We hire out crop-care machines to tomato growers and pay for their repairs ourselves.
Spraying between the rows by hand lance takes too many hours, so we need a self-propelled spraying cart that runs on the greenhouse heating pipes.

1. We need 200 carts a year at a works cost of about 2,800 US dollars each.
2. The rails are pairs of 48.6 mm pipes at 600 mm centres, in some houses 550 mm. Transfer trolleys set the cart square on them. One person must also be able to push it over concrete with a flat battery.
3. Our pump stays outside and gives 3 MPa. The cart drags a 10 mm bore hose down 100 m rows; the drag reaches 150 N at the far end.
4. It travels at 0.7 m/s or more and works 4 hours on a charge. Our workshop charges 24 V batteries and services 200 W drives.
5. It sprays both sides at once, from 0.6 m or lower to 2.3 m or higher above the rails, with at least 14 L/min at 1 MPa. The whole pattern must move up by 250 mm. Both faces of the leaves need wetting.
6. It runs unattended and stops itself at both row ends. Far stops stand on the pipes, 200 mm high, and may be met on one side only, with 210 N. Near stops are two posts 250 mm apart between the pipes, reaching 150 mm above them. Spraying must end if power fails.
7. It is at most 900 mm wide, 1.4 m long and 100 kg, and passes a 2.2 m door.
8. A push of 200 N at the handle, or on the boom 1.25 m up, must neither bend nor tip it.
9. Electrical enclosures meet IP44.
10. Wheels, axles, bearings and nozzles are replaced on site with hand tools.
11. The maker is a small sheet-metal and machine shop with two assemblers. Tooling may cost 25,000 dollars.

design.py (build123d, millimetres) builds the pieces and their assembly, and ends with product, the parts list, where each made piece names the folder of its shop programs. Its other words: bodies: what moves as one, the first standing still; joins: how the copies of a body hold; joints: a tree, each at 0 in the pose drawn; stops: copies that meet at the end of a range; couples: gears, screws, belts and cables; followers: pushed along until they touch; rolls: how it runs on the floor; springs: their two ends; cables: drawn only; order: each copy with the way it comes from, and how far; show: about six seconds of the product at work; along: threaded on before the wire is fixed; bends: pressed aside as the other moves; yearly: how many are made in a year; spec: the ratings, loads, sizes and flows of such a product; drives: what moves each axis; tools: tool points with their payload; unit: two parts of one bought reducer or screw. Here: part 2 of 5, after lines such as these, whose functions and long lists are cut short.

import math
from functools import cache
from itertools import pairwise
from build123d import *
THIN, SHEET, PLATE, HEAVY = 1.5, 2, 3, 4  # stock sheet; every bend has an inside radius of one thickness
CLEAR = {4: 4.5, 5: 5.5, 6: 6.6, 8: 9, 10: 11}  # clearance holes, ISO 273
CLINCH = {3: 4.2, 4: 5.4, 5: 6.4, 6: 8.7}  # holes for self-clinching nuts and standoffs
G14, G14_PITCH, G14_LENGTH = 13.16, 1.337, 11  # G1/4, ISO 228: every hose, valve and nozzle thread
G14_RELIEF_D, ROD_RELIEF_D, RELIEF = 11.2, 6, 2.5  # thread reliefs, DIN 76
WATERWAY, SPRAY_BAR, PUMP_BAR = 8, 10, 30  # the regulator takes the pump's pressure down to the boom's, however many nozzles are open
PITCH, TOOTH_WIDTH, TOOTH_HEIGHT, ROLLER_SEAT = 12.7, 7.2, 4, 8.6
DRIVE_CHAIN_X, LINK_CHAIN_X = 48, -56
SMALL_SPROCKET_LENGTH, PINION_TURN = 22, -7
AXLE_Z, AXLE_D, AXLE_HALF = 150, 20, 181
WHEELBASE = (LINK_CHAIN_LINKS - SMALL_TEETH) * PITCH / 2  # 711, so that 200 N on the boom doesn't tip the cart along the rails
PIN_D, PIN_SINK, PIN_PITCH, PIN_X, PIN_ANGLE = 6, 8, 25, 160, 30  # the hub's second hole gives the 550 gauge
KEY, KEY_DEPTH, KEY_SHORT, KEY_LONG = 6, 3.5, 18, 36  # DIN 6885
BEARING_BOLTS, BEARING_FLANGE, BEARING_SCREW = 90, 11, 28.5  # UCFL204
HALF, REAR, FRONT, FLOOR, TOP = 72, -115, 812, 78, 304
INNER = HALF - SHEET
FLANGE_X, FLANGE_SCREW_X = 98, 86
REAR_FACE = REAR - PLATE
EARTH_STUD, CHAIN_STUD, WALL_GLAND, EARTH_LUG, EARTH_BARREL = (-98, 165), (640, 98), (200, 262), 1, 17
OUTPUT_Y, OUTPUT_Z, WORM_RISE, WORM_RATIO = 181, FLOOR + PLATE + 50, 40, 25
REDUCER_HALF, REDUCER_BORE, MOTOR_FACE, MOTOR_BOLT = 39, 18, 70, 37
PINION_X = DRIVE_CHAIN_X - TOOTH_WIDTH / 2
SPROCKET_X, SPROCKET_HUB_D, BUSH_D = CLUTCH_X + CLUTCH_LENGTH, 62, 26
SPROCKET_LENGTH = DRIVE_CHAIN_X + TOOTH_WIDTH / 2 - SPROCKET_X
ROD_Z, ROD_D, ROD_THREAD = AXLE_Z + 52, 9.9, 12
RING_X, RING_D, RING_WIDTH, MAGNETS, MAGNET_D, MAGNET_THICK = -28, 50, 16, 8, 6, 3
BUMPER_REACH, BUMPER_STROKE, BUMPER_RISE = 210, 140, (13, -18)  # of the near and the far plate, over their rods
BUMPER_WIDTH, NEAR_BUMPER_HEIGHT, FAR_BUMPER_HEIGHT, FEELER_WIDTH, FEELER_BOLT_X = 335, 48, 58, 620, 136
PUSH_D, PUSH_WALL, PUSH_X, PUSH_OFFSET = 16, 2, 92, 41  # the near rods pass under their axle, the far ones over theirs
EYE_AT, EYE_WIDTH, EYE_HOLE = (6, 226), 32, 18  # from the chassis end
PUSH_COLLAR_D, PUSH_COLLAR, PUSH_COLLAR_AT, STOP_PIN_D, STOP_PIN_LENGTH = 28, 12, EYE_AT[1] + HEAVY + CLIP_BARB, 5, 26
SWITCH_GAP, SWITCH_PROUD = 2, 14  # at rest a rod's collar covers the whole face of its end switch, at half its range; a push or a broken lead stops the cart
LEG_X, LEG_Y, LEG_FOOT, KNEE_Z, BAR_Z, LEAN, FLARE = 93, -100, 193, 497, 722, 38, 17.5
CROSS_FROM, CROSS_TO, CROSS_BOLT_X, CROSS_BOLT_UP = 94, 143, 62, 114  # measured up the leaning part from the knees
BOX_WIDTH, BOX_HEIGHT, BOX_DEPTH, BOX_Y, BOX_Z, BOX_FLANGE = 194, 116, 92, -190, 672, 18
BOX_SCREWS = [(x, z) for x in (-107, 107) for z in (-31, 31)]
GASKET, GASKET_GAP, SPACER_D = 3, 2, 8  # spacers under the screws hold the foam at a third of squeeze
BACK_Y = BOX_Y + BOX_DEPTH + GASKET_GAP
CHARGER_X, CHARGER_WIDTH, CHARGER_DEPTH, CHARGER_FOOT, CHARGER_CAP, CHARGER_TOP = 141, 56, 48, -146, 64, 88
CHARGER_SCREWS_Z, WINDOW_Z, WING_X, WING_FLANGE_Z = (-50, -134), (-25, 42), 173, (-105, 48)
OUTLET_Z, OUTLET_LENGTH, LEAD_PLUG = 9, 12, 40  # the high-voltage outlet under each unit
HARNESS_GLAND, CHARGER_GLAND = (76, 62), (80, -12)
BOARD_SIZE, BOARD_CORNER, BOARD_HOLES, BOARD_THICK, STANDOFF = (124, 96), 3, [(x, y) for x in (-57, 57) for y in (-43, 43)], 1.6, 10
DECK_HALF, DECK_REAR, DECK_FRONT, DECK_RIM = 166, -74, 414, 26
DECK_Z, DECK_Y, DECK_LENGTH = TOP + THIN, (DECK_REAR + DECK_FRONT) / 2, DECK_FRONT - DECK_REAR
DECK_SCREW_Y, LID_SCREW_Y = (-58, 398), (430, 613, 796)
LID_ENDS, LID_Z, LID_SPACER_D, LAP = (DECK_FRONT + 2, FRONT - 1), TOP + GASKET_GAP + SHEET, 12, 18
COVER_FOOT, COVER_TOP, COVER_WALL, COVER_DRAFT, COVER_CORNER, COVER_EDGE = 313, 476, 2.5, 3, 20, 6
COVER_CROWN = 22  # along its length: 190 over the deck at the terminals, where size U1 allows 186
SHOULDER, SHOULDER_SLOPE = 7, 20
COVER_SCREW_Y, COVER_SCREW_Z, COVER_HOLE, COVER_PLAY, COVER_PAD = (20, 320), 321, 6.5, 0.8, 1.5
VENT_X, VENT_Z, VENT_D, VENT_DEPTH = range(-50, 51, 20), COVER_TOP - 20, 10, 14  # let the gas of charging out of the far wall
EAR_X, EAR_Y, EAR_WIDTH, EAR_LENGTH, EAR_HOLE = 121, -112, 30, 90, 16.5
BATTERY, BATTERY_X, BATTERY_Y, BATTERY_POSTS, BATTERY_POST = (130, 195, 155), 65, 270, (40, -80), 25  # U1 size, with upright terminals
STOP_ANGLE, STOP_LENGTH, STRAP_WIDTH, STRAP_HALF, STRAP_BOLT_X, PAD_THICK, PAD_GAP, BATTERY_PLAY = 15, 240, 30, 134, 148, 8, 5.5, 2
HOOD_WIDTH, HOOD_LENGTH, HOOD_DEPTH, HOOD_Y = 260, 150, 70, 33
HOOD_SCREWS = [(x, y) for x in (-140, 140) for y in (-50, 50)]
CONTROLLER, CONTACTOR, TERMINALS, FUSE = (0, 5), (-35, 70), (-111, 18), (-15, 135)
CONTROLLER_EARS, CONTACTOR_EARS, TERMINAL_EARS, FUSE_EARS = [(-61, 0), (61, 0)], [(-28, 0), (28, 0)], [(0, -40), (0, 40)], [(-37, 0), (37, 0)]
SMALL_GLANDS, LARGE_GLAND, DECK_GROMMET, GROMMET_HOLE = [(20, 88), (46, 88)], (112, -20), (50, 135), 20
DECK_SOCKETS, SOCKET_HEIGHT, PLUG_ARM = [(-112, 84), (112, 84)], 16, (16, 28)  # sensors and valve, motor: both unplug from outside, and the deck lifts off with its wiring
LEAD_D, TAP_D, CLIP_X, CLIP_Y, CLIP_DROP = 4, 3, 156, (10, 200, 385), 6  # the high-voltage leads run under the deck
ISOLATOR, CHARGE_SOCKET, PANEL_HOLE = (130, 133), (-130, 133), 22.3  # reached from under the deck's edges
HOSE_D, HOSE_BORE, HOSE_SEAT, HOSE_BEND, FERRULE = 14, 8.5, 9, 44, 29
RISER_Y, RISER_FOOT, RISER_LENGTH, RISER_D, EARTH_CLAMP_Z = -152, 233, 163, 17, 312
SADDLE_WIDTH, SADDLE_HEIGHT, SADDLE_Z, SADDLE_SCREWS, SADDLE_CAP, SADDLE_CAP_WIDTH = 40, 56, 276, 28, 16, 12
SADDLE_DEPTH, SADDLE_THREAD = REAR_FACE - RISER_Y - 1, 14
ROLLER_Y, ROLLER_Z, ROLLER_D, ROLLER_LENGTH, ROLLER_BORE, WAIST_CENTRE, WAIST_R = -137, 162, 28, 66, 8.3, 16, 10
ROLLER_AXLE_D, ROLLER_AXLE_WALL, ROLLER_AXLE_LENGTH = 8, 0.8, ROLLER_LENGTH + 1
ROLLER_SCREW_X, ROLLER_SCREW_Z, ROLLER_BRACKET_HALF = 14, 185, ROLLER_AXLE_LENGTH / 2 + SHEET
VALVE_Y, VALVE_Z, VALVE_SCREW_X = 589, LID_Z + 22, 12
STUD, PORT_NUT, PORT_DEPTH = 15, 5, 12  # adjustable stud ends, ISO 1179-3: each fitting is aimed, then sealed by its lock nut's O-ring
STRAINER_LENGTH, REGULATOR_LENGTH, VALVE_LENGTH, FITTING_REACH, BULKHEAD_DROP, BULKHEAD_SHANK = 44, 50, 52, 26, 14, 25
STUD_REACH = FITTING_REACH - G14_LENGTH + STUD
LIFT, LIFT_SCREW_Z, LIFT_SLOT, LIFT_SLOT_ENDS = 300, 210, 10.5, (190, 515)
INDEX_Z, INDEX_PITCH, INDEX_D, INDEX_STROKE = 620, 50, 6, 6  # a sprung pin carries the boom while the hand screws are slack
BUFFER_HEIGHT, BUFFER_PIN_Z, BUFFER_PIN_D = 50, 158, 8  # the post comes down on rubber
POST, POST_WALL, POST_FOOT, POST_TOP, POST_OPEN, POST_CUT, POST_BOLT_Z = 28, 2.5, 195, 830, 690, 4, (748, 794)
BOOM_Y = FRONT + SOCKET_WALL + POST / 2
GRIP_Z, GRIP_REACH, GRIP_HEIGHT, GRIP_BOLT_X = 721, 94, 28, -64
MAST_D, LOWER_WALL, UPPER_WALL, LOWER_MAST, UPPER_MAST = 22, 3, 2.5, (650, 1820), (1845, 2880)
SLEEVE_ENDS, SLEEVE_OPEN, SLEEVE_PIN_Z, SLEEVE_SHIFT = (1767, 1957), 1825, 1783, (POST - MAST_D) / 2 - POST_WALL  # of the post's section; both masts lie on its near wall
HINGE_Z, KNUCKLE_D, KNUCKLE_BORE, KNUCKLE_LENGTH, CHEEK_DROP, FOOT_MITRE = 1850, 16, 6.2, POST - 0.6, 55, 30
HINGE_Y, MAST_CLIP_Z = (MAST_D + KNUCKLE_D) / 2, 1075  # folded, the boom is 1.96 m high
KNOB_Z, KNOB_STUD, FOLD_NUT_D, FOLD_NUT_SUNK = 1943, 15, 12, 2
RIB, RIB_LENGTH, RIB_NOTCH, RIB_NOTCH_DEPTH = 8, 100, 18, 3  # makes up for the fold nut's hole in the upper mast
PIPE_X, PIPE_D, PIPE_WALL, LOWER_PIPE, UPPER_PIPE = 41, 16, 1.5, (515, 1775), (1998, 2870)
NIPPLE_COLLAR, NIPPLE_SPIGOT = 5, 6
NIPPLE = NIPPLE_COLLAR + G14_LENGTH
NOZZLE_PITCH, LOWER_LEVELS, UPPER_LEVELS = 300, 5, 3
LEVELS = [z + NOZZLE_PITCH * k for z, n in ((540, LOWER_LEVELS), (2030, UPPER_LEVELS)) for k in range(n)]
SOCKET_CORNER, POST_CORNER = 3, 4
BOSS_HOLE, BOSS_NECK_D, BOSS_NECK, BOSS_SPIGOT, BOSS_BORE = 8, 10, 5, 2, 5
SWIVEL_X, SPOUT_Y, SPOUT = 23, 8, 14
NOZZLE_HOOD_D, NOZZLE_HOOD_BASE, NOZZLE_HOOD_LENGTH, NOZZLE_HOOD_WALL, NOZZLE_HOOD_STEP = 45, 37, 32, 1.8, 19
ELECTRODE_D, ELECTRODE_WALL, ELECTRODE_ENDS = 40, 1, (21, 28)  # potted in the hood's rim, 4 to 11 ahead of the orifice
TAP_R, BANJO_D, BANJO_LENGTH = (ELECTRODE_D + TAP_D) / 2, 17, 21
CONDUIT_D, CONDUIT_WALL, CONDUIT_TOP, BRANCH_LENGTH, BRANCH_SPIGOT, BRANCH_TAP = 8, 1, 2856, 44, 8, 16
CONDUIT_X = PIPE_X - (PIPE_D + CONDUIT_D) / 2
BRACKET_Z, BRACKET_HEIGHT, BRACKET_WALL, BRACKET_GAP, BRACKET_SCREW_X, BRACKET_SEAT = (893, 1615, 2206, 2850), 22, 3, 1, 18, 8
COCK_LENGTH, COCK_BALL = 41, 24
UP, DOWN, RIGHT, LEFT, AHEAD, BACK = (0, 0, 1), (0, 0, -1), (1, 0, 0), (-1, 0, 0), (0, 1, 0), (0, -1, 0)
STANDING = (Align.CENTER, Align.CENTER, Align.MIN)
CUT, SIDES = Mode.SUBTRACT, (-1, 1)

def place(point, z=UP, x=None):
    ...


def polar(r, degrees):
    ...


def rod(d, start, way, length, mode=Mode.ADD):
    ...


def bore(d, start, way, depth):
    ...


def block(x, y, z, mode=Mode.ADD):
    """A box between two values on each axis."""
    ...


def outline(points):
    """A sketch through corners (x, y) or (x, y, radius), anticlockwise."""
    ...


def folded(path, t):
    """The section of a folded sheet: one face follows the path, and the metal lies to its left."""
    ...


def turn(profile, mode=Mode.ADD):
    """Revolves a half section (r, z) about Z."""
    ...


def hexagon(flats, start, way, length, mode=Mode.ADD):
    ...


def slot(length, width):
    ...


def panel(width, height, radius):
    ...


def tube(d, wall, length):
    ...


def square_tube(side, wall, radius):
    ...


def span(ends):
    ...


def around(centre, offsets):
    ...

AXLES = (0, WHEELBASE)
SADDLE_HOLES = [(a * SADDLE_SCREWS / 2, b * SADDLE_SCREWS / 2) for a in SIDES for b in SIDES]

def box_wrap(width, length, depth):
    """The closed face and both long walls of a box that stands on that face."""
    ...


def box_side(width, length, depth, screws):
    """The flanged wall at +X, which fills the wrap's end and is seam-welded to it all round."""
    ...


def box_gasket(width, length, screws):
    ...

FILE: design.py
def make_console_back():
    """Closes the console and carries a high-voltage unit on each wing."""
    edge, top, notch = CHARGER_X + CHARGER_WIDTH / 2 - 2, CHARGER_CAP, CHARGER_X - CHARGER_WIDTH / 2 - 5
    right = [(notch, -top, 4), (notch, CHARGER_FOOT, 4), (edge, CHARGER_FOOT, 4), (edge, top, 4)]
    with BuildPart() as part:
        extrude(outline(right + [(-x, y, r) for x, y, r in right[::-1]]), SHEET)
        wings = folded([(-WING_X, CHARGER_DEPTH), (-WING_X, 0), (WING_X, 0), (WING_X, CHARGER_DEPTH)], SHEET)
        extrude(Plane.XZ.offset(-WING_FLANGE_Z[1]) * wings, span(WING_FLANGE_Z))
        extrude(Pos(0, CHARGER_FOOT - top) * panel(2 * notch, -2 * CHARGER_FOOT, 4), SHEET, mode=CUT)
        for s in SIDES:
            extrude(Pos(s * (CHARGER_X - 1), sum(WINDOW_Z) / 2) * panel(44, span(WINDOW_Z), 3), SHEET, mode=CUT)
            bore(12.3, (s * CHARGER_GLAND[0], CHARGER_GLAND[1], 0), UP, SHEET)
            for z in CHARGER_SCREWS_Z:
                bore(CLEAR[6], (s * CHARGER_X, z, 0), UP, SHEET)
        for holes, d in ((BOX_SCREWS, CLINCH[4]), (BOARD_HOLES, CLINCH[3])):
            for x, y in holes:
                bore(d, (x, y, 0), UP, SHEET)
    return part.part


def make_console_foot():
    """Lies behind the cross plate, in whose frame it is drawn, and under the box."""
    level = Vector(0, -math.sin(math.radians(LEAN)), -math.cos(math.radians(LEAN)))
    knee = (BOX_Z - BOX_HEIGHT / 2 - KNEE_Z - PLATE / 2 * math.sin(math.radians(LEAN))) / math.cos(math.radians(LEAN))
    path = [(knee + 48 * level.Y, 48 * level.Z - PLATE / 2), (knee, -PLATE / 2), (CROSS_FROM + 4, -PLATE / 2)]
    with BuildPart() as part:
        extrude(Plane.YZ * folded(path, PLATE), CROSS_BOLT_X + 14, both=True)
        for s in SIDES:
            bore(CLINCH[6], (s * CROSS_BOLT_X, CROSS_BOLT_UP, -PLATE / 2), DOWN, PLATE)
    return part.part


def make_logic_board():
    with BuildPart() as part:
        extrude(panel(*BOARD_SIZE, BOARD_CORNER), BOARD_THICK)
        for x, y in BOARD_HOLES:
            bore(3.2, (x, y, 0), UP, BOARD_THICK)
    return part.part


def make_charger():
    """High-voltage unit for one side of the boom; z = 0 lies on the console's back."""
    with BuildPart() as part:
        extrude(place((0, CHARGER_FOOT + 2, CHARGER_DEPTH / 2), AHEAD, RIGHT) * panel(CHARGER_WIDTH - 2, CHARGER_DEPTH, 3), CHARGER_CAP - CHARGER_FOOT - 2)
        rod(14, (0, CHARGER_FOOT + 2, OUTLET_Z), BACK, OUTLET_LENGTH)
        bore(9, (0, CHARGER_FOOT + 2, OUTLET_Z), BACK, OUTLET_LENGTH)
        extrude(Pos(0, WINDOW_Z[1] - 14) * slot(22, 8), -5)
        for z in CHARGER_SCREWS_Z:
            bore(6, (0, z, 0), UP, 12)
    return part.part


def make_lead_plug():
    """z = 0 bears on the outlet's mouth."""
    with BuildPart() as part:
        turn([(0, 2 - OUTLET_LENGTH), (4.5, 2 - OUTLET_LENGTH), (4.5, 0), (6.5, 0), (6.5, 22), (4, LEAD_PLUG), (0, LEAD_PLUG)])
    return part.part


def make_earth_lug():
    """A crimped ring terminal; its barrel points to +X."""
    with BuildPart() as part:
        rod(12, (0, 0, 0), UP, EARTH_LUG)
        block((0, EARTH_BARREL), (-2, 2), (0, EARTH_LUG))
        rod(4.5, (EARTH_BARREL, 0, 2.5), LEFT, 8)
        bore(6.4, (0, 0, 0), UP, EARTH_LUG)
    return part.part


def make_charger_cap():
    with BuildPart() as part:
        extrude(place((0, CHARGER_CAP, CHARGER_DEPTH / 2), AHEAD, RIGHT) * panel(CHARGER_WIDTH, CHARGER_DEPTH + 2, 4), CHARGER_TOP - CHARGER_CAP)
        fillet(part.edges().group_by(Axis.Y)[-1], 2)
    return part.part


def make_charger_switch():
    with BuildPart() as part:
        turn([(0, 0), (6, 0), (6, 3), (3, 5), (2.5, 13, 2), (0, 13)])
    return part.part


def make_button_body():
    with BuildPart() as part:
        extrude(panel(33, 30, 2), 8)
        rod(22, (0, 0, 0), DOWN, 42)
        extrude(Pos(0, 0, 4) * panel(23, 21, 1.5), 4, mode=CUT)
    return part.part


def make_button_cap():
    with BuildPart() as part:
        extrude(Pos(0, 0, 4) * panel(22.6, 20.6, 1.5), 9)
        fillet(part.edges().group_by(Axis.Z)[-1], 1)
    return part.part


def make_toggle():
    with BuildPart() as part:
        block((-6.5, 6.5), (-4, 4), (-13, 0))
        block((-5, 5), (-0.4, 0.4), (-18, -13))
        turn([(0, 0), (3, 0), (3, 8), (1.35, 8), (1.65, 18, 1.4), (0, 18)])
    return part.part


def make_potentiometer():
    with BuildPart() as part:
        turn([(0, -10), (8.5, -10), (8.5, 0), (3.5, 0), (3.5, 7), (3, 7), (3, 16), (0, 16)])
    return part.part


def make_speed_knob():
    with BuildPart() as part:
        turn([(5.8, 0), (9, 0), (9, 3), (6, 5), (4.5, 15, 1.5), (0, 15), (0, 12), (3, 12), (3, 3.5), (5.8, 3.5)])
    return part.part


# ---------------------------------------------------------------- deck, cover and what lies between them
PART_SCREWS = [*around(CONTROLLER, CONTROLLER_EARS), *around(CONTACTOR, CONTACTOR_EARS), *around(TERMINALS, TERMINAL_EARS), *around(FUSE, FUSE_EARS)]
DECK_NUTS = PART_SCREWS + around((0, HOOD_Y), HOOD_SCREWS)
COVER_SCREWS = [(s, y) for s in SIDES for y in COVER_SCREW_Y]


def make_deck():
    with BuildPart() as part:
        across = folded([(-DECK_HALF, DECK_RIM), (-DECK_HALF, 0), (DECK_HALF, 0), (DECK_HALF, DECK_RIM)], THIN)
        extrude(Plane.XZ.offset(-DECK_Y) * across, DECK_LENGTH / 2 - COVER_CORNER, both=True)
        along = folded([(DECK_REAR, DECK_RIM), (DECK_REAR, 0), (DECK_FRONT, 0), (DECK_FRONT, DECK_RIM)], THIN)
        extrude(Plane.YZ * along, DECK_HALF - COVER_CORNER, both=True)
        holes = [([(s * FLANGE_SCREW_X, y) for s in SIDES for y in DECK_SCREW_Y], CLEAR[6]), ([(s * STRAP_BOLT_X, BATTERY_Y) for s in SIDES], CLINCH[6]),
                 (DECK_NUTS, CLINCH[4]), (SMALL_GLANDS, 12.3), ([LARGE_GLAND, *DECK_SOCKETS], 16.3), ([DECK_GROMMET], GROMMET_HOLE), ([ISOLATOR, CHARGE_SOCKET], PANEL_HOLE)]
        for points, d in holes:
            for x, y in points:
                bore(d, (x, y, 0), UP, THIN)
        for s, y in COVER_SCREWS:
            bore(CLINCH[5], (s * DECK_HALF, y, COVER_SCREW_Z - TOP), (-s, 0, 0), THIN)
    return part.part


def make_deck_ear():
    with BuildPart() as part:
        extrude(Pos(0, EAR_LENGTH / 2 - EAR_WIDTH / 2) * panel(EAR_WIDTH, EAR_LENGTH, 6), PLATE)
        bore(EAR_HOLE, (0, 0, 0), UP, PLATE)
    return part.part


def make_lap_strip():
    """Welded under the deck's far edge; it reaches under the front lid and closes the joint."""
    with BuildPart() as part:
        extrude(panel(2 * INNER - 2, 2 * LAP, 2), SHEET)
    return part.part


def cover_form(grow):
    """The inside of the cover, grown outward; z = 0 is its lower edge, and the shoulder lies over the deck's rim."""
    rim, top, half = TOP + DECK_RIM - COVER_FOOT + grow / 5, COVER_TOP + COVER_CROWN - COVER_FOOT - COVER_WALL + grow, COVER_PLAY + grow
    crown = DECK_LENGTH**2 / 8 / COVER_CROWN + grow
    waist = Pos(0, 0, rim) * panel(2 * (DECK_HALF + half), DECK_LENGTH + 2 * half, COVER_CORNER + grow)
    with BuildPart() as part:
        extrude(waist, SHOULDER, taper=SHOULDER_SLOPE)
        extrude(part.faces().sort_by(Axis.Z)[-1], top - rim, taper=COVER_DRAFT)
        rod(2 * crown, (-DECK_LENGTH, 0, top - crown), RIGHT, 2 * DECK_LENGTH, Mode.INTERSECT)
        fillet(part.faces().sort_by(Axis.Z)[-1].edges(), COVER_EDGE + grow)
        extrude(waist, -rim, taper=-COVER_DRAFT)
    return part.part


def make_cover():
    outside, inside = cover_form(COVER_WALL), cover_form(0)
    with BuildPart() as part:
        add(outside)
        add(inside, mode=CUT)
        for s, y in COVER_SCREWS:
            bore(COVER_HOLE, (s * DECK_HALF, y - DECK_Y, COVER_SCREW_Z - COVER_FOOT), (s, 0, 0), 2 * COVER_WALL)
        for x in VENT_X:
            bore(VENT_D, (x, DECK_LENGTH / 2, VENT_Z - COVER_FOOT), BACK, VENT_DEPTH)
    return part.part


def make_battery_stop():
    with BuildPart() as part:
        extrude(Plane.YZ * outline([(0, 0), (STOP_ANGLE, 0), (STOP_ANGLE, SHEET), (SHEET, SHEET), (SHEET, STOP_ANGLE), (0, STOP_ANGLE)]), STOP_LENGTH / 2, both=True)
    return part.part


def make_battery_strap():
    top, toe = BATTERY[2] + PAD_GAP, STRAP_BOLT_X + 9
    with BuildPart() as part:
        path = [(-toe, 0), (-STRAP_HALF + SHEET, 0), (-STRAP_HALF + SHEET, top), (STRAP_HALF - SHEET, top), (STRAP_HALF - SHEET, 0), (toe, 0)]
        extrude(Plane.XZ * folded(path, SHEET), STRAP_WIDTH / 2, both=True)
        for s in SIDES:
            bore(CLEAR[6], (s * STRAP_BOLT_X, 0, 0), UP, SHEET)
    return part.part


def make_strap_pad():
    with BuildPart() as part:
        extrude(panel(STOP_LENGTH, STRAP_WIDTH - 2, 3), PAD_THICK)
    return part.part


def make_battery_pad():
    """Takes up the batteries' tolerance at the stops and the strap's legs."""
    with BuildPart() as part:
        extrude(panel(28, 12, 2), GASKET)
    return part.part


def make_drive_hood():
    return box_wrap(HOOD_WIDTH, HOOD_LENGTH, HOOD_DEPTH)


def make_hood_side():
    return box_side(HOOD_WIDTH, HOOD_LENGTH, HOOD_DEPTH, HOOD_SCREWS)


def make_hood_gasket():
    return box_gasket(HOOD_WIDTH, HOOD_LENGTH, HOOD_SCREWS)


def make_battery():
    width, length, height = BATTERY
    with BuildPart() as part:
        extrude(panel(width, length, 4), height)
        for s in SIDES:
            x, y = s * BATTERY_POSTS[0], BATTERY_POSTS[1]
            block((x - 8, x + 8), (y - 3, y + 3), (height, height + BATTERY_POST))
    return part.part


def eared(width, length, height, ears):
    """An electrical unit that stands on two ears, 3 thick."""
    with BuildPart() as part:
        extrude(panel(width, length, 3), height)
        extrude(place((0, 0, 0), UP, (*ears[1], 0)) * slot(2 * Vector(ears[1]).length + 10, 10), 3)
        for x, y in ears:
            bore(CLEAR[4], (x, y, 0), UP, 3)
    return part.part


def make_controller():
    with BuildPart() as part:
        add(eared(110, 66, 26, CONTROLLER_EARS))
        with Locations((0, 0, 26)), GridLocations(8, 0, 13, 1):
            Box(2, 62, 12, align=STANDING)
    return part.part


def make_contactor():
    with BuildPart() as part:
        add(eared(44, 42, 36, CONTACTOR_EARS))
        for s in SIDES:
            hexagon(10, (s * 11, 0, 36), UP, 8)
    return part.part


def make_terminal_strip():
    with BuildPart() as part:
        add(eared(20, 68, 10, TERMINAL_EARS))
        with Locations((0, 0, 10)), GridLocations(0, 7, 1, 10):
            Box(20, 1.5, 6, align=STANDING)
    return part.part


def make_fuse_holder():
    return eared(62, 24, 24, FUSE_EARS)


def make_isolator():
    with BuildPart() as part:
        turn([(0, -36), (20, -36), (20, 0), (11, 0), (11, 12), (4, 12), (4, 6), (6, 6), (6, 3), (0, 3)])
        for s in SIDES:
            hexagon(10, (s * 11, 0, -36), DOWN, 8)
    return part.part


def make_isolator_key():
    with BuildPart() as part:
        turn([(0, 3), (6, 3), (6, 6), (4, 6), (4, 12), (7, 12), (7, 18), (0, 18)])
        extrude(Plane.XZ * Pos(0, 23) * panel(21, 14, 4), 2.5, both=True)
    return part.part


def panel_socket(thread, collar, height, shank):
    """A round connector: its collar stands on the panel, its threaded shank goes through."""
    with BuildPart() as part:
        turn([(0, -shank), (thread / 2, -shank), (thread / 2, 0), (collar / 2, 0), (collar / 2, 4), (collar / 2 - 3, 4), (collar / 2 - 3, height), (0, height)])
    return part.part


def make_harness_plug():
    with BuildPart() as part:
        turn([(9, -10), (12, -10), (12, 8), (10.5, 10), (10.5, 26), (7, 38), (0, 38), (0, 0), (9, 0)])
    return part.part


def make_angled_plug():
    """Its cable leaves toward +X."""
    with BuildPart() as part:
        turn([(9, -10), (12, -10), (12, 4), (10.5, 6), (10.5, 26, 4), (0, 26), (0, 0), (9, 0)])
        rod(16, (0, 0, PLUG_ARM[0]), RIGHT, PLUG_ARM[1])
    return part.part


def make_deck_grommet():
    r = GROMMET_HOLE / 2
    with BuildPart() as part:
        turn([(r - 3, -THIN - 3), (r, -THIN - 3), (r + 1.2, -THIN), (r, -THIN), (r, 0), (r + 2, 0), (r + 2, 2), (r - 3, 2)])
    return part.part


def m12_sensor():
    with BuildPart() as part:
        turn([(0, 0), (6, 0), (6, 36), (4, 36), (4, 42), (0, 42)])
    return part.part


# ---------------------------------------------------------------- liquid path
def g14_end(z, way):
    """The half section of a male G1/4 end whose tip is at z, from the tip back to the shoulder."""
    return [(r, z - way * back) for r, back in ((G14 / 2 - 1, 0), (G14 / 2, 1), (G14 / 2, G14_LENGTH - RELIEF), (G14_RELIEF_D / 2, G14_LENGTH - RELIEF), (G14_RELIEF_D / 2, G14_LENGTH))]


def make_riser():
    r, hole = RISER_D / 2, WATERWAY / 2
    with BuildPart() as part:
        turn([(hole, 0), *g14_end(0, -1), (r, G14_LENGTH), (r, RISER_LENGTH - G14_LENGTH), *g14_end(RISER_LENGTH, 1)[::-1], (hole, RISER_LENGTH)])
    return part.part


def make_earth_clamp():
    """Bites into the bare riser, and so earths the liquid; its terminal points to +Y."""
    with BuildPart() as part:
        Cylinder(RISER_D / 2 + 2, 8)
        block((-4, 4), (0, RISER_D), (-4, 4))
        Cylinder(RISER_D / 2, 8, mode=CUT)
        block((-0.6, 0.6), (0, RISER_D - 4), (-4, 4), CUT)
    return part.part


def make_riser_saddle():
    with BuildPart() as part:
        Box(SADDLE_WIDTH, SADDLE_HEIGHT, SADDLE_DEPTH, align=STANDING)
        bore(RISER_D, (0, -SADDLE_HEIGHT, SADDLE_DEPTH + 1), AHEAD, 2 * SADDLE_HEIGHT)
        for x, y in SADDLE_HOLES:
            bore(4.2, (x, y, 0), UP, SADDLE_DEPTH)
            bore(5, (x, y, 0), UP, SADDLE_THREAD)
            bore(5, (x, y, SADDLE_DEPTH), DOWN, SADDLE_THREAD)
    return part.part


def make_saddle_cap():
    """z = 0 is the riser's axis; the gap to the saddle lets the screws squeeze."""
    with BuildPart() as part:
        block((-SADDLE_WIDTH / 2, SADDLE_WIDTH / 2), (-SADDLE_CAP_WIDTH / 2, SADDLE_CAP_WIDTH / 2), (1, 1 + SADDLE_CAP))
        bore(RISER_D, (0, -SADDLE_CAP_WIDTH, 0), AHEAD, 2 * SADDLE_CAP_WIDTH)
        for s in SIDES:
            bore(CLEAR[5], (s * SADDLE_SCREWS / 2, 0, 0), UP, 2 * SADDLE_CAP)
    return part.part


def make_roller_bracket():
    half, reach, rise = ROLLER_BRACKET_HALF, REAR_FACE - ROLLER_Y, ROLLER_SCREW_Z - ROLLER_Z
    with BuildPart() as part:
        extrude(Plane.XZ * folded([(-half, reach + 11), (-half, 0), (half, 0), (half, reach + 11)], SHEET), 12, both=True)
        fillet(part.edges().filter_by(Axis.X).group_by(Axis.Z)[-1], 8)
        extrude(Pos(0, rise / 2 + 4) * panel(2 * ROLLER_SCREW_X + 16, rise + 8, 7), SHEET)
        bore(CLEAR[6], (-half, 0, reach), RIGHT, 2 * half)
        for s in SIDES:
            bore(CLEAR[5], (s * ROLLER_SCREW_X, rise, 0), UP, SHEET)
    return part.part


def make_hose_roller():
    r, hole = ROLLER_D / 2, ROLLER_BORE / 2
    with BuildPart() as part:
        turn([(hole, 0), (r - 1, 0), (r, 1), (r, ROLLER_LENGTH - 1), (r - 1, ROLLER_LENGTH), (hole, ROLLER_LENGTH)])
        with Locations((0, 0, ROLLER_LENGTH / 2)):
            Torus(WAIST_CENTRE, WAIST_R, mode=CUT)
    return part.part


def make_roller_axle():
    return tube(ROLLER_AXLE_D, ROLLER_AXLE_WALL, ROLLER_AXLE_LENGTH)


def make_hose_end():
    """Crimped end with its union nut; z = 0 seats on the male thread's tip."""
    with BuildPart() as part:
        hexagon(17, (0, 0, 1 - G14_LENGTH), UP, 14)
        turn([(0, 4), (6, 4), (6, 7), (8, 7), (8, FERRULE), (HOSE_D / 2, FERRULE), (HOSE_D / 2, HOSE_SEAT), (HOSE_BORE / 2, HOSE_SEAT), (HOSE_BORE / 2, FERRULE), (0, FERRULE)])
        bore(G14, (0, 0, 0), DOWN, G14_LENGTH)
        bore(7, (0, 0, 0), UP, FERRULE)
    return part.part


def make_inlet_swivel():
    with BuildPart() as part:
        hexagon(16, (0, 0, 1 - G14_LENGTH), UP, 28)
        hexagon(19, (0, 0, 18), UP, 24)
        turn([(0, 42), (6, 42), (6, 46), (8.5, 46), (8.5, 62), (0, 62)])
        bore(G14, (0, 0, 0), DOWN, G14_LENGTH)
        bore(WATERWAY, (0, 0, 0), UP, 62)
    return part.part


def hose(start, corners, end):
    """A hose between two hose ends, in the frame of the first."""
    points = [(start * Pos(0, 0, HOSE_SEAT)).position, *corners, (end * Pos(0, 0, HOSE_SEAT)).position]
    with BuildPart() as part:
        with BuildLine() as path:
            FilletPolyline(*[Plane(start).to_local_coords(Vector(p)) for p in points], radius=HOSE_BEND)
        with BuildSketch(Plane.XY.offset(HOSE_SEAT)):
            Circle(HOSE_D / 2)
            Circle(HOSE_BORE / 2, mode=CUT)
        sweep(path=path.wire())
    return part.part


def make_bulkhead():
    """An elbow under the ear; z = 0 bears on the ear's underside."""
    with BuildPart() as part:
        with Locations((0, 0, -BULKHEAD_DROP)):
            add(fitting(RIGHT))
        hexagon(20, (0, 0, 0), DOWN, 6)
        rod(16, (0, 0, 0), UP, BULKHEAD_SHANK)
        rod(G14, (0, 0, BULKHEAD_SHANK), UP, G14_LENGTH)
        bore(WATERWAY, (0, 0, -BULKHEAD_DROP), UP, BULKHEAD_DROP + BULKHEAD_SHANK + G14_LENGTH)
    return part.part


def fitting(*ways, stud=False):
    """An elbow or a tee, with a male G1/4 on each way, and an adjustable stud end on +Z if it has one."""
    ends = [(way, FITTING_REACH) for way in ways] + [(UP, STUD_REACH)] * stud
    with BuildPart() as part:
        Box(17, 17, 17)
        for way, reach in ends:
            rod(15, (0, 0, 0), way, FITTING_REACH - G14_LENGTH)
            rod(G14, (0, 0, 0), way, reach)
        Box(WATERWAY + 1, WATERWAY + 1, WATERWAY + 1, mode=CUT)
        for way, reach in ends:
            bore(WATERWAY, (0, 0, 0), way, reach)
    return part.part


def in_line_ports(length):
    """An adjustable stud end under z = 0, a port at the top, and the waterway between them."""
    rod(G14, (0, 0, 0), DOWN, STUD)
    bore(G14, (0, 0, length), DOWN, PORT_DEPTH)
    bore(WATERWAY, (0, 0, -STUD), UP, length + STUD)


def make_strainer():
    with BuildPart() as part:
        hexagon(22, (0, 0, 0), UP, STRAINER_LENGTH)
        rod(30, (0, 0, 19), RIGHT, 52)
        hexagon(14, (52, 0, 19), RIGHT, 6)
        bore(24, (-5, 0, 19), RIGHT, 52)
        in_line_ports(STRAINER_LENGTH)
    return part.part


def make_regulator():
    """The spring's bonnet and its setting screw stand on +Y, and the gauge looks to +X."""
    middle = REGULATOR_LENGTH / 2
    with BuildPart() as part:
        hexagon(24, (0, 0, 0), UP, REGULATOR_LENGTH)
        rod(32, (0, -16, middle), AHEAD, 42)
        rod(24, (0, 26, middle), AHEAD, 34)
        hexagon(13, (0, 60, middle), AHEAD, 12)
        rod(12, (0, 0, middle), RIGHT, 24)
        rod(40, (24, 0, middle), RIGHT, 20)
        bore(36, (44, 0, middle), LEFT, 2)
        in_line_ports(REGULATOR_LENGTH)
    return part.part


def make_valve_body():
    """The flow runs along Y; the actuator stands on top."""
    half, foot = VALVE_LENGTH / 2, LID_Z - VALVE_Z
    with BuildPart() as part:
        hexagon(24, (0, -half, 0), AHEAD, VALVE_LENGTH)
        block((-18, 18), (-13, 13), (foot, 24))
        extrude(Pos(0, 0, 24) * panel(60, 66, 8), 48)
        Sphere(9.05, mode=CUT)
        bore(7.1, (0, 0, 0), UP, 41)
        bore(WATERWAY, (0, -half, 0), AHEAD, VALVE_LENGTH)
        for s in SIDES:
            bore(G14, (0, s * half, 0), (0, -s, 0), PORT_DEPTH)
            bore(5, (s * VALVE_SCREW_X, 0, foot), UP, 10)
    return part.part


def make_valve_ball():
    with BuildPart() as part:
        Sphere(9)
        rod(7, (0, 0, 0), UP, 40)
        bore(WATERWAY, (0, -10, 0), AHEAD, 20)
    return part.part


def make_cock_body():
    """Its tail seats on the nipple at z = 0, in any direction; the stem points to -Y."""
    with BuildPart() as part:
        turn([(0, -7), (5.25, -7), (5.25, -2.5), (6.5, -2.5), (6.5, 0), (0, 0)])
        hexagon(21, (0, 0, -7), DOWN, COCK_LENGTH - 7)
        rod(G14, (0, 0, -COCK_LENGTH), DOWN, G14_LENGTH)
        rod(20, (0, 0, -COCK_BALL), BACK, 14)
        rod(3, (0, 0, 7 - COCK_BALL), BACK, 17)  # stop pin
        with Locations((0, 0, -COCK_BALL)):
            Sphere(8.05, mode=CUT)
        bore(6.1, (0, 0, -COCK_BALL), BACK, 14)
        bore(WATERWAY, (0, 0, 0), DOWN, COCK_LENGTH + G14_LENGTH)
    return part.part


def make_cock_nut():
    """The union nut, captive on the cock's tail: only it turns."""
    with BuildPart() as part:
        hexagon(19, (0, 0, G14_LENGTH - 1), DOWN, G14_LENGTH + 4.5)
        bore(G14, (0, 0, -2.5), UP, 2 * G14_LENGTH)
        bore(10.6, (0, 0, 0), DOWN, G14_LENGTH)
    return part.part


def make_cock_plug():
    with BuildSketch(Plane.XZ.offset(14.1)) as track:
        with BuildLine(mode=Mode.PRIVATE):
            quarter = CenterArc((0, 0), 7, 90, 90)
        SlotArc(quarter, 3.05)
    with BuildPart() as part:
        Sphere(8)
        rod(6, (0, 0, 0), BACK, 15)
        rod(20, (0, -14.1, 0), BACK, 6)
        extrude(Plane.XZ.offset(20) * Rot(0, 0, 90) * slot(32, 6), 8)
        extrude(track.sketch, 3.2, dir=BACK, mode=CUT)
        bore(WATERWAY, (0, 0, -9), UP, 18)
    return part.part


# ---------------------------------------------------------------- boom
INDEX_HOLES = range(INDEX_Z - LIFT, INDEX_Z + 1, INDEX_PITCH)

def make_post():
    """Open toward the handle at the top, where the mast lies in it."""
    with BuildPart() as part:
        extrude(square_tube(POST, POST_WALL, POST_CORNER), POST_TOP - POST_FOOT)
        block((-POST, POST), (-POST, POST_CUT - POST / 2), (POST_OPEN - POST_FOOT, POST_TOP), CUT)
        for z in (LIFT_SCREW_Z, *INDEX_HOLES):
            bore(CLEAR[6], (0, 0, z - POST_FOOT), AHEAD, POST)
        for z in POST_BOLT_Z:
            bore(CLEAR[6], (-POST, 0, z - POST_FOOT), RIGHT, 2 * POST)
    return part.part


def make_post_buffer():
    with BuildPart() as part:
        extrude(panel(POST, POST, POST_CORNER), -BUFFER_HEIGHT)
        bore(BUFFER_PIN_D, (0, -POST, BUFFER_PIN_Z - POST_FOOT), AHEAD, 2 * POST)
    return part.part


def make_index_body():
    """z = 0 bears on the socket."""
    with BuildPart() as part:
        rod(12, (0, 0, 0), UP, 18)
        hexagon(14, (0, 0, 18), UP, 6)
        bore(INDEX_D + 0.1, (0, 0, 0), UP, 24)
        bore(8.2, (0, 0, 4), UP, 2 + INDEX_STROKE)
    return part.part


def make_index_pin():
    r = INDEX_D / 2
    with BuildPart() as part:
        turn([(0, -INDEX_STROKE), (r - 0.5, -INDEX_STROKE), (r, 0.5 - INDEX_STROKE), (r, 4), (4, 4), (4, 6), (r, 6), (r, 24), (6, 24), (6, 30), (10.5, 33), (10.5, 38, 2), (0, 38)])
    return part.part


def make_grip_plate():
    """Carries the grip by which the boom is lifted."""
    root, half = POST_WALL - POST / 2, GRIP_HEIGHT / 2
    with BuildPart() as part:
        extrude(outline([(root, -half), (root, half), (-GRIP_REACH, half, 3), (-GRIP_REACH, -half - 15, 3), (22 - GRIP_REACH, -half - 15, 3), (22 - GRIP_REACH, -half, 3)]), PLATE)
        bore(CLEAR[6], (GRIP_BOLT_X, 0, 0), UP, PLATE)
    return part.part


def make_lift_grip():
    with BuildPart() as part:
        turn([(3, 0), (8, 0), (11, 65, 5), (0, 65), (0, 12), (3, 12)])
    return part.part


def make_lower_mast():
    with BuildPart() as part:
        add(tube(MAST_D, LOWER_WALL, span(LOWER_MAST)))
        for d, z in [*[(CLEAR[6], z) for z in POST_BOLT_Z], (PIN_D, SLEEVE_PIN_Z)]:
            bore(d, (-MAST_D, 0, z - LOWER_MAST[0]), RIGHT, 2 * MAST_D)
    return part.part


def make_upper_mast():
    """The mitred foot swings clear of the sleeve."""
    with BuildPart() as part:
        with Locations((0, 0, -MAST_D)):
            add(tube(MAST_D, UPPER_WALL, span(UPPER_MAST) + MAST_D))
        split(bisect_by=Plane.XY.rotated((-FOOT_MITRE, 0, 0)))
        bore(FOLD_NUT_D, (0, -MAST_D, KNOB_Z - UPPER_MAST[0]), AHEAD, 2 * MAST_D)
    return part.part


def make_mast_rib():
    """Square bar along the upper mast's far side; y = 0 lies on the mast, and the notch clears the fold nut and its weld."""
    with BuildPart() as part:
        block((-RIB / 2, RIB / 2), (0, RIB), (-RIB_LENGTH / 2, RIB_LENGTH / 2))
        block((-RIB, RIB), (-RIB, RIB_NOTCH_DEPTH), (-RIB_NOTCH / 2, RIB_NOTCH / 2), CUT)
    return part.part


def make_mast_sleeve():
    """Closed round the lower mast and open toward the far end above it: the knob draws the upper mast into this channel."""
    with BuildPart() as part:
        extrude(square_tube(POST, POST_WALL, POST_CORNER), span(SLEEVE_ENDS))
        block((-POST, POST), (POST / 2 - POST_CUT, POST), (SLEEVE_OPEN - SLEEVE_ENDS[0], span(SLEEVE_ENDS)), CUT)
        bore(PIN_D, (-POST, -SLEEVE_SHIFT, SLEEVE_PIN_Z - SLEEVE_ENDS[0]), RIGHT, 2 * POST)
        bore(CLEAR[8], (0, 0, KNOB_Z - SLEEVE_ENDS[0]), BACK, POST)
    return part.part


def make_hinge_cheek():
    """About the hinge's axis; the mast lies toward -X."""
    heel, toe = -HINGE_Y - 6, 6 - HINGE_Y
    with BuildPart() as part:
        extrude(outline([(heel, -CHEEK_DROP, 3), (toe, -CHEEK_DROP, 3), (11, -6, 10), (11, 11, 10), (heel, 11, 3)]), PLATE / 2, both=True)
        bore(KNUCKLE_BORE + 0.1, (0, 0, -PLATE), UP, 2 * PLATE)
    return part.part


def make_hinge_knuckle():
    hole, r = KNUCKLE_BORE / 2, KNUCKLE_D / 2
    with BuildPart() as part:
        turn([(hole, 0), (r, 0), (r, KNUCKLE_LENGTH), (hole, KNUCKLE_LENGTH)])
    return part.part


def make_mast_clip():
    """One jaw grips the lower mast; the folded upper mast snaps into the other."""
    with BuildPart() as part:
        with BuildSketch():
            with Locations((0, HINGE_Y)), GridLocations(8, 0, 2, 1):
                Rectangle(THIN, 2 * HINGE_Y)
            for y, way in ((0, -1), (2 * HINGE_Y, 1)):
                with Locations((0, y)):
                    Circle(MAST_D / 2 + THIN)
                    Circle(MAST_D / 2, mode=CUT)
                with Locations((0, y + way * MAST_D / 2)):
                    Rectangle(MAST_D - 2, MAST_D, mode=CUT)
        extrude(amount=8, both=True)
    return part.part


def spray_pipe(ends, levels):
    with BuildPart() as part:
        add(tube(PIPE_D, PIPE_WALL, span(ends)))
        for z in levels:
            bore(BOSS_HOLE, (0, 0, z - ends[0]), BACK, PIPE_D)
    return part.part


def make_lower_pipe():
    return spray_pipe(LOWER_PIPE, LEVELS[:LOWER_LEVELS])


def make_upper_pipe():
    return spray_pipe(UPPER_PIPE, LEVELS[LOWER_LEVELS:])


def make_pipe_nipple():
    spigot, hole = PIPE_D / 2 - PIPE_WALL - 0.1, WATERWAY / 2
    with BuildPart() as part:
        turn([(hole, -NIPPLE_SPIGOT), (spigot - 0.5, -NIPPLE_SPIGOT), (spigot, 0.5 - NIPPLE_SPIGOT), (spigot, 0), (PIPE_D / 2, 0), (PIPE_D / 2, NIPPLE_COLLAR),
              *g14_end(NIPPLE, 1)[::-1], (hole, NIPPLE)])
    return part.part


def make_nozzle_boss():
    spigot, hole, tip = BOSS_HOLE / 2 - 0.05, BOSS_BORE / 2, BOSS_NECK + G14_LENGTH
    with BuildPart() as part:
        turn([(hole, -BOSS_SPIGOT), (spigot, -BOSS_SPIGOT), (spigot, 0), (BOSS_NECK_D / 2, 0), (BOSS_NECK_D / 2, BOSS_NECK - 1.5), (G14 / 2, BOSS_NECK),
              *g14_end(tip, 1)[1::-1], (hole, tip)])
    return part.part


def make_conduit():
    """Guards the high-voltage lead from one branch to the next."""
    return tube(CONDUIT_D, CONDUIT_WALL, NOZZLE_PITCH - BRANCH_LENGTH)


TOP_CONDUIT_LENGTH = CONDUIT_TOP - LEVELS[-1] - BRANCH_LENGTH / 2


def make_top_conduit():
    """Holds the last branch by its blind end."""
    return tube(CONDUIT_D, CONDUIT_WALL, TOP_CONDUIT_LENGTH)


def make_branch():
    """A potted splice in the high-voltage lead, with no bare metal; its spigots plug the conduits, and its tap points to +Y."""
    end, r, spigot = BRANCH_LENGTH / 2, CONDUIT_D / 2, CONDUIT_D / 2 - CONDUIT_WALL
    half = [(r, end), (spigot, end), (spigot, end + BRANCH_SPIGOT), (0, end + BRANCH_SPIGOT)]
    with BuildPart() as part:
        turn([(x, -z) for x, z in half[::-1]] + half)
        rod(7, (0, 0, 0), AHEAD, BRANCH_TAP)
    return part.part


def bracket_outline():
    """Half of a clamp round the mast, both pipes and both conduits; the parting is at y = 0."""
    pipe, mast, gap, notch = PIPE_D / 2, MAST_D / 2, BRACKET_GAP / 2, CONDUIT_D / 2 + 0.5
    with BuildSketch() as sketch:
        Rectangle(2 * PIPE_X, 2 * BRACKET_SEAT)
        Circle(mast + BRACKET_WALL)
        with GridLocations(2 * PIPE_X, 0, 2, 1):
            Circle(pipe + BRACKET_WALL)
        fillet(sketch.vertices().filter_by(lambda v: abs(abs(v.Y) - BRACKET_SEAT) < 0.01), 4.2)
        Circle(mast, mode=CUT)
        with GridLocations(2 * PIPE_X, 0, 2, 1):
            Circle(pipe, mode=CUT)
        with GridLocations(PIPE_X + CONDUIT_X, 0, 2, 1):
            SlotCenterToCenter(PIPE_X - CONDUIT_X, 2 * notch, mode=CUT)
        split(bisect_by=Plane.XZ.offset(-gap), keep=Keep.BOTTOM)
    return sketch.sketch


def bracket_half(hole):
    with BuildPart() as part:
        extrude(bracket_outline(), BRACKET_HEIGHT / 2, both=True)
        for s in SIDES:
            bore(hole, (s * BRACKET_SCREW_X, 0, 0), AHEAD, MAST_D)
    return part.part


def make_pipe_bracket():
    return bracket_half(4)


def make_bracket_cap():
    return bracket_half(CLEAR[4])


NOZZLE_FACE = -PIPE_D / 2 - BOSS_NECK - 1  # of the nozzle body, from the pipe's axis


def make_nozzle_body():
    """A banjo eye with a swivel beside it, on +X. It slides straight onto the boss, and its saddle on the pipe sets it level."""
    with BuildPart() as part:
        rod(BANJO_D + 4, (0, -5, 0), BACK, BANJO_LENGTH - NOZZLE_FACE - 5)
        rod(24, (SWIVEL_X, NOZZLE_FACE, 0), BACK, BANJO_LENGTH + 5)
        rod(16, (SWIVEL_X, NOZZLE_FACE - BANJO_LENGTH - 5, 0), BACK, 2)
        rod(13, (0, NOZZLE_FACE - 14, 0), RIGHT, SWIVEL_X)
        Cylinder(PIPE_D / 2, 2 * BANJO_D, mode=CUT)
        bore(G14 + 0.5, (0, 0, 0), BACK, BANJO_LENGTH)
        bore(BANJO_D + 0.1, (0, NOZZLE_FACE + 0.5, 0), BACK, 2 * BANJO_LENGTH)
        bore(12.1, (SWIVEL_X, NOZZLE_FACE, 0), BACK, 10)
        bore(15.1, (SWIVEL_X, NOZZLE_FACE - 5, 0), BACK, 3)
        bore(BOSS_BORE, (SWIVEL_X, NOZZLE_FACE, 0), BACK, 17)
        bore(4, (0, NOZZLE_FACE - 14, 0), RIGHT, SWIVEL_X)
    return part.part


def make_banjo_cap():
    """The only part that turns: it screws onto the boss through the body's eye. z = 0 bears on the body."""
    r = BANJO_D / 2
    with BuildPart() as part:
        turn([(0, -BANJO_LENGTH), (r, -BANJO_LENGTH), (r, -9.5), (r - 3, -9.5), (r - 3, -4.5), (r, -4.5), (r, 0), (r + 2, 0), (r + 2, 4), (0, 4)])
        hexagon(13, (0, 0, 4), UP, 4)
        bore(G14, (0, 0, -BANJO_LENGTH), UP, G14_LENGTH - 1)
        bore(BOSS_BORE, (0, 0, -BANJO_LENGTH), UP, BANJO_LENGTH - 4)
        bore(4, (-r, 0, -7), RIGHT, BANJO_D)
    return part.part


def make_nozzle_head():
    """Turns about Y; the spout points to +X."""
    with BuildPart() as part:
        rod(22, (0, NOZZLE_FACE, 0), AHEAD, SPOUT_Y + 11 - NOZZLE_FACE)
        rod(12, (0, NOZZLE_FACE, 0), BACK, 10)
        rod(15, (0, NOZZLE_FACE - 5, 0), BACK, 3)
        rod(19, (0, SPOUT_Y, 0), RIGHT, SPOUT)
        rod(G14, (SPOUT, SPOUT_Y, 0), RIGHT, G14_LENGTH)
        bore(BOSS_BORE, (0, SPOUT_Y + 3, 0), BACK, 40)
        bore(4, (0, SPOUT_Y, 0), RIGHT, SPOUT + G14_LENGTH)
    return part.part


def make_nozzle_tip():
    with BuildPart() as part:
        hexagon(17, (0, 0, 0), UP, 11)
        turn([(0, 11), (8, 11), (5, 15), (0, 15)])
        bore(G14, (0, 0, 0), UP, G14_LENGTH - 0.5)
        bore(1.2, (0, 0, 0), UP, 15)
    return part.part


def tapered(r, x, z0, z1):
    """A boss or pocket on +X that widens toward the hood's mouth, for draft."""
    with Locations((x, 0, z0)):
        Cone(r, r + 0.2, z1 - z0, align=STANDING)


def hood_form():
    """The hood's outside: a cup, a wider rim, and a boss on +X for the electrode's lead."""
    base, rim = NOZZLE_HOOD_BASE / 2, NOZZLE_HOOD_D / 2
    with BuildPart() as part:
        turn([(0, 0), (base, 0, 7), (base + 0.3, NOZZLE_HOOD_STEP, 0.8), (rim - 0.2, NOZZLE_HOOD_STEP), (rim, NOZZLE_HOOD_LENGTH), (0, NOZZLE_HOOD_LENGTH)])
        tapered(4.2, TAP_R + 0.5, NOZZLE_HOOD_STEP, NOZZLE_HOOD_LENGTH)
    return part.part


def electrode_groove():
    inside, outside, floor = ELECTRODE_D / 2 - ELECTRODE_WALL - 0.15, ELECTRODE_D / 2 + 0.7, ELECTRODE_ENDS[0]
    with BuildPart() as part:
        turn([(inside, floor), (outside, floor), (outside + 0.15, NOZZLE_HOOD_LENGTH), (inside - 0.15, NOZZLE_HOOD_LENGTH)])
        tapered(2.6, TAP_R + 0.5, floor, NOZZLE_HOOD_LENGTH)
    return part.part


def make_nozzle_hood():
    inside, wall, hole = NOZZLE_HOOD_BASE / 2 - NOZZLE_HOOD_WALL, NOZZLE_HOOD_WALL, G14 / 2 + 0.17
    form, groove = hood_form(), electrode_groove()
    with BuildPart() as part:
        add(form)
        add(groove, mode=CUT)
        turn([(0, 0), (hole, 0), (hole, wall), (inside, wall, 7 - wall), (inside + 0.5, NOZZLE_HOOD_LENGTH), (0, NOZZLE_HOOD_LENGTH)], CUT)
        bore(TAP_D + 0.1, (TAP_R, 0, ELECTRODE_ENDS[0]), DOWN, 3)
    return part.part


def make_electrode():
    """The live ring round the spray cone, which charges the earthed liquid by induction."""
    return tube(ELECTRODE_D, ELECTRODE_WALL, span(ELECTRODE_ENDS))


def make_potting():
    """Covers the electrode and the end of its lead, so that no film of spray can reach them."""
    groove = electrode_groove()
    with BuildPart() as part:
        add(groove)
        bore(ELECTRODE_D, (0, 0, ELECTRODE_ENDS[0]), UP, span(ELECTRODE_ENDS))
        bore(TAP_D + 0.1, (TAP_R, 0, ELECTRODE_ENDS[0]), UP, 5)
    return part.part


def cable_tie(d, other, distance):
    """Round a tube at the origin and a thinner one on -X."""
    lean = math.degrees(math.acos((d - other) / 2 / distance))

    def bundle(grow):
        big, small = ([polar(r + grow, 180 + s * lean) + (x, 0) for s in SIDES] for r, x in ((d / 2, 0), (other / 2, -distance)))
        with BuildSketch() as sketch:
            with BuildLine():
                ThreePointArc(big[1], (d / 2 + grow, 0), big[0])
                Line(big[0], small[0])
                ThreePointArc(small[0], (-distance - other / 2 - grow, 0), small[1])
                Line(small[1], big[1])
            make_face()
        return sketch.sketch

    with BuildPart() as part:
        extrude(bundle(1.3), 2.4, both=True)
        with Locations((-distance - other / 2 - 3, 0)):
            Box(5, 6, 6)
        extrude(bundle(0), 3, both=True, mode=CUT)
    return part.part


def make_star_knob():
    """z = 0 is the tip of its stud."""
    with BuildPart() as part:
        with BuildSketch(Plane.XY.offset(KNOB_STUD + 10)):
            Circle(18)
            with PolarLocations(21, 6):
                Circle(6, mode=CUT)
        extrude(amount=12)
        turn([(0, 0), (3.4, 0), (4, 0.6), (4, KNOB_STUD), (8, KNOB_STUD), (9, KNOB_STUD + 10), (0, KNOB_STUD + 10)])
        bore(14, (0, 0, KNOB_STUD + 20), UP, 2)
    return part.part


def make_knob_cap():
    with BuildPart() as part:
        turn([(0, KNOB_STUD + 20), (7, KNOB_STUD + 20), (7, KNOB_STUD + 23, 0.8), (0, KNOB_STUD + 23)])
    return part.part


def make_clutch_knob():
    with BuildPart() as part:
        turn([(4, 0), (8, 0), (8, 5), (15, 8, 2), (15, 16, 4), (0, 16), (0, ROD_THREAD + 1), (4, ROD_THREAD + 1)])
    return part.part


def make_flush_cap():
    with BuildPart() as part:
        hexagon(17, (0, 0, 1 - G14_LENGTH), UP, 14)
        bore(G14, (0, 0, 0), DOWN, G14_LENGTH)
    return part.part


def tube_plug(d, wall):
    """Three ribs grip the tube's bore."""
    rib, shank = d / 2 - wall + 0.04, d / 2 - wall - 0.8
    ribs = [point for z in (-11, -7, -3) for point in ((shank, z - 1), (rib, z), (rib, z + 0.5), (shank, z + 0.5))]
    with BuildPart() as part:
        turn([(shank - 1.5, -12), *ribs, (shank, 0), (d / 2, 0), (d / 2, 3, 1.5), (0, 3), (0, 0), (shank - 1.5, 0)])
    return part.part


def make_lead_clip():
    """Stuck under the deck; the lead runs along Y."""
    with BuildPart() as part:
        extrude(panel(14, 18, 2), 2)
        extrude(Plane.XZ * Pos(0, CLIP_DROP - 1) * panel(7, 9, 2), 4, both=True)
        bore(LEAD_D + 0.2, (0, -4, CLIP_DROP), AHEAD, 8)
        block((0, 4), (-4, 4), (CLIP_DROP - 1.4, CLIP_DROP + 1.4), CUT)
    return part.part


# ---------------------------------------------------------------- standard parts
FLATS = {4: 7, 5: 8, 6: 10, 8: 13, 10: 16}


def hex_bolt(d, length):
    with BuildPart() as part:
        hexagon(FLATS[d], (0, 0, 0), UP, {5: 3.5, 6: 4, 8: 5.3, 10: 6.4}[d])
        rod(d, (0, 0, 0), DOWN, length)
    return part.part


def flange_bolt(d, length):
    """DIN 6921; the teeth under its flange bite through paint."""
    with BuildPart() as part:
        hexagon(FLATS[d], (0, 0, 0), UP, d)
        rod(2 * d + 2, (0, 0, 0), UP, 1.2)
        rod(d, (0, 0, 0), DOWN, length)
    return part.part


def flange_nut(d):
    """DIN 6923, toothed likewise."""
    with BuildPart() as part:
        hexagon(FLATS[d], (0, 0, 0), UP, d)
        rod(2 * d + 2, (0, 0, 0), UP, 1.2)
        bore(d, (0, 0, 0), UP, d)
    return part.part


def cap_screw(d, length):
    with BuildPart() as part:
        rod({4: 7, 5: 8.5, 6: 10}[d], (0, 0, 0), UP, d)
        rod(d, (0, 0, 0), DOWN, length)
        hexagon(d - 1, (0, 0, d), DOWN, 0.55 * d, CUT)
    return part.part


def pan_screw(d, length):
    head, height = {3: (5.6, 2.4), 4: (8, 3.1), 5: (9.5, 3.7), 6: (12, 4.6)}[d]
    with BuildPart() as part:
        turn([(0, -length), (d / 2, -length), (d / 2, 0), (head / 2, 0), (head / 2, height, 0.55 * height), (0, height)])
        with Locations((0, 0, height)), PolarLocations(0, 2, 0, 180):
            Box(d, d / 5, height, mode=CUT)
    return part.part


def set_screw(d, length):
    with BuildPart() as part:
        rod(d, (0, 0, 0), DOWN, length)
        hexagon(d / 2, (0, 0, 0), DOWN, d / 2, CUT)
    return part.part


def nut(d, flats, height):
    with BuildPart() as part:
        hexagon(flats, (0, 0, 0), UP, height)
        bore(d, (0, 0, 0), UP, height)
    return part.part


def lock_nut(d):
    """ISO 7040, with its nylon ring."""
    height, over_all = {5: (4.7, 6.2), 6: (5.2, 7), 8: (6.8, 9.2), 10: (8.4, 11.4)}[d]
    with BuildPart() as part:
        hexagon(FLATS[d], (0, 0, 0), UP, height)
        rod(0.9 * FLATS[d], (0, 0, 0), UP, over_all)
        bore(d, (0, 0, 0), UP, over_all)
    return part.part


def ring(hole, d, length):
    return tube(d, (d - hole) / 2, length)


def clinch_nut(d):
    body, height = {4: (7.9, 2), 5: (8.7, 2), 6: (11, 4)}[d]
    with BuildPart() as part:
        turn([(d / 2, -0.9), (CLINCH[d] / 2, -0.9), (CLINCH[d] / 2, 0), (body / 2, 0), (body / 2, height), (d / 2, height)])
    return part.part


def gland(d):
    flats, height = {12: (15, 22), 16: (19, 25)}[d]
    with BuildPart() as part:
        hexagon(flats, (0, 0, 0), UP, 3.5)
        turn([(0, -8), (d / 2, -8), (d / 2, 0), (0.4 * flats, 0), (0.4 * flats, 5.5), (0.55 * flats, 5.5), (0.55 * flats, height, 2.3), (0, height)])
        bore(d - 5, (0, 0, -8), UP, height + 8)
    return part.part


def key(length):
    """Stands on z = 0 and lies along X."""
    with BuildPart() as part:
        extrude(slot(length, KEY), KEY)
    return part.part


def plain_pin(d, length):
    with BuildPart() as part:
        Cylinder(d / 2, length, align=STANDING)
    return part.part


def shaft_collar(hole, d, width):
    with BuildPart() as part:
        add(ring(hole, d, width))
        bore(6, (0, 0, width / 2), AHEAD, d / 2)
    return part.part


# ---------------------------------------------------------------- where the copies stand; a fastener comes in from its own +Z
def on_axle(x, y=0):
    return place((x, y, AXLE_Z), RIGHT, AHEAD)


def on_wall(s, x, y, z, way=1):
    return place((s * x, y, z), (s * way, 0, 0))


def lifted(frames, z):
    return [frame * Pos(0, 0, z) for frame in frames]


def radial(frame, r, z):
    return frame * place((0, r, z), AHEAD, UP)


def on_deck(points, z=DECK_Z, way=UP):
    return [place((x, y, z), way, RIGHT) for x, y in points]


def on_boom(z, x=0, way=UP):
    return place((x, BOOM_Y, z), way, AHEAD)


ORIGIN = Location()
WHEELS = [place((0, y, AXLE_Z), (s, 0, 0), polar(1, PIN_ANGLE).rotate(Axis((0, 0, 0), (1, 1, 1)), 120)) for y in AXLES for s in SIDES]
BEARINGS = [place((s * HALF + (s > 0) * SHEET, y, AXLE_Z), (s, 0, 0), (0, s, 0)) for y in AXLES for s in SIDES]
BEARING_HOLES = [frame * Pos(s * BEARING_BOLTS / 2, 0, 0) for frame in BEARINGS for s in SIDES]
OUTPUT = place((0, OUTPUT_Y, OUTPUT_Z), RIGHT, AHEAD) * Rot(0, 0, PINION_TURN)
WORM = place((0, OUTPUT_Y, OUTPUT_Z + WORM_RISE), AHEAD, LEFT)
MOTOR = WORM * Pos(0, 0, MOTOR_FACE)
SMALL_SPROCKETS = [*[on_axle(LINK_CHAIN_X - TOOTH_WIDTH / 2, y) for y in AXLES], OUTPUT * Pos(0, 0, PINION_X)]
COLLAR, MAGNET_RING = on_axle(SPROCKET_X + SPROCKET_LENGTH + 0.2), on_axle(RING_X, WHEELBASE)
BUMPERS = [Pos(0, REAR, AXLE_Z - PUSH_OFFSET), Pos(0, FRONT, AXLE_Z + PUSH_OFFSET) * Rot(0, 0, 180)]
BUMPER_FACES = [frame * place((0, -BUMPER_REACH, rise), BACK, RIGHT) for frame, rise in zip(BUMPERS, BUMPER_RISE)]
PUSH_RODS = [frame * place((s * PUSH_X, 0, 0), AHEAD, (s, 0, 0)) for frame in BUMPERS for s in SIDES]  # at the chassis end; Z points inward, X away from the side
EYES = [frame * Pos(0, 0, at) for frame in PUSH_RODS for at in EYE_AT]
PUSH_COLLARS = [frame * Pos(0, 0, PUSH_COLLAR_AT) * Rot(0, 0, -90) for frame in PUSH_RODS]
SWITCHES = [Pos((PUSH_COLLARS[k] * Pos(0, 0, PUSH_COLLAR / 2)).position + (0, 0, PUSH_COLLAR_D / 2 + SWITCH_GAP)) for k in (0, 3)]  # over the left rods
SWITCH_SEATS = lifted(SWITCHES, SWITCH_PROUD)
FEELER_HOLES = [BUMPER_FACES[1] * Pos(s * FEELER_BOLT_X, 0, 0) for s in SIDES]
SADDLE = place((0, REAR_FACE, SADDLE_Z), BACK, RIGHT)
BACKPLATE = place((0, BACK_Y, BOX_Z), AHEAD, LEFT)
CHARGERS = [BACKPLATE * Pos(-s * CHARGER_X, 0, SHEET) for s in SIDES]
OUTLETS = [frame * place((0, CHARGER_FOOT + 2 - OUTLET_LENGTH, OUTLET_Z), BACK) for frame in CHARGERS]
CHARGER_SEATS = [frame * place((0, z, -SHEET), DOWN, BACK) for z in CHARGER_SCREWS_Z for frame in CHARGERS]
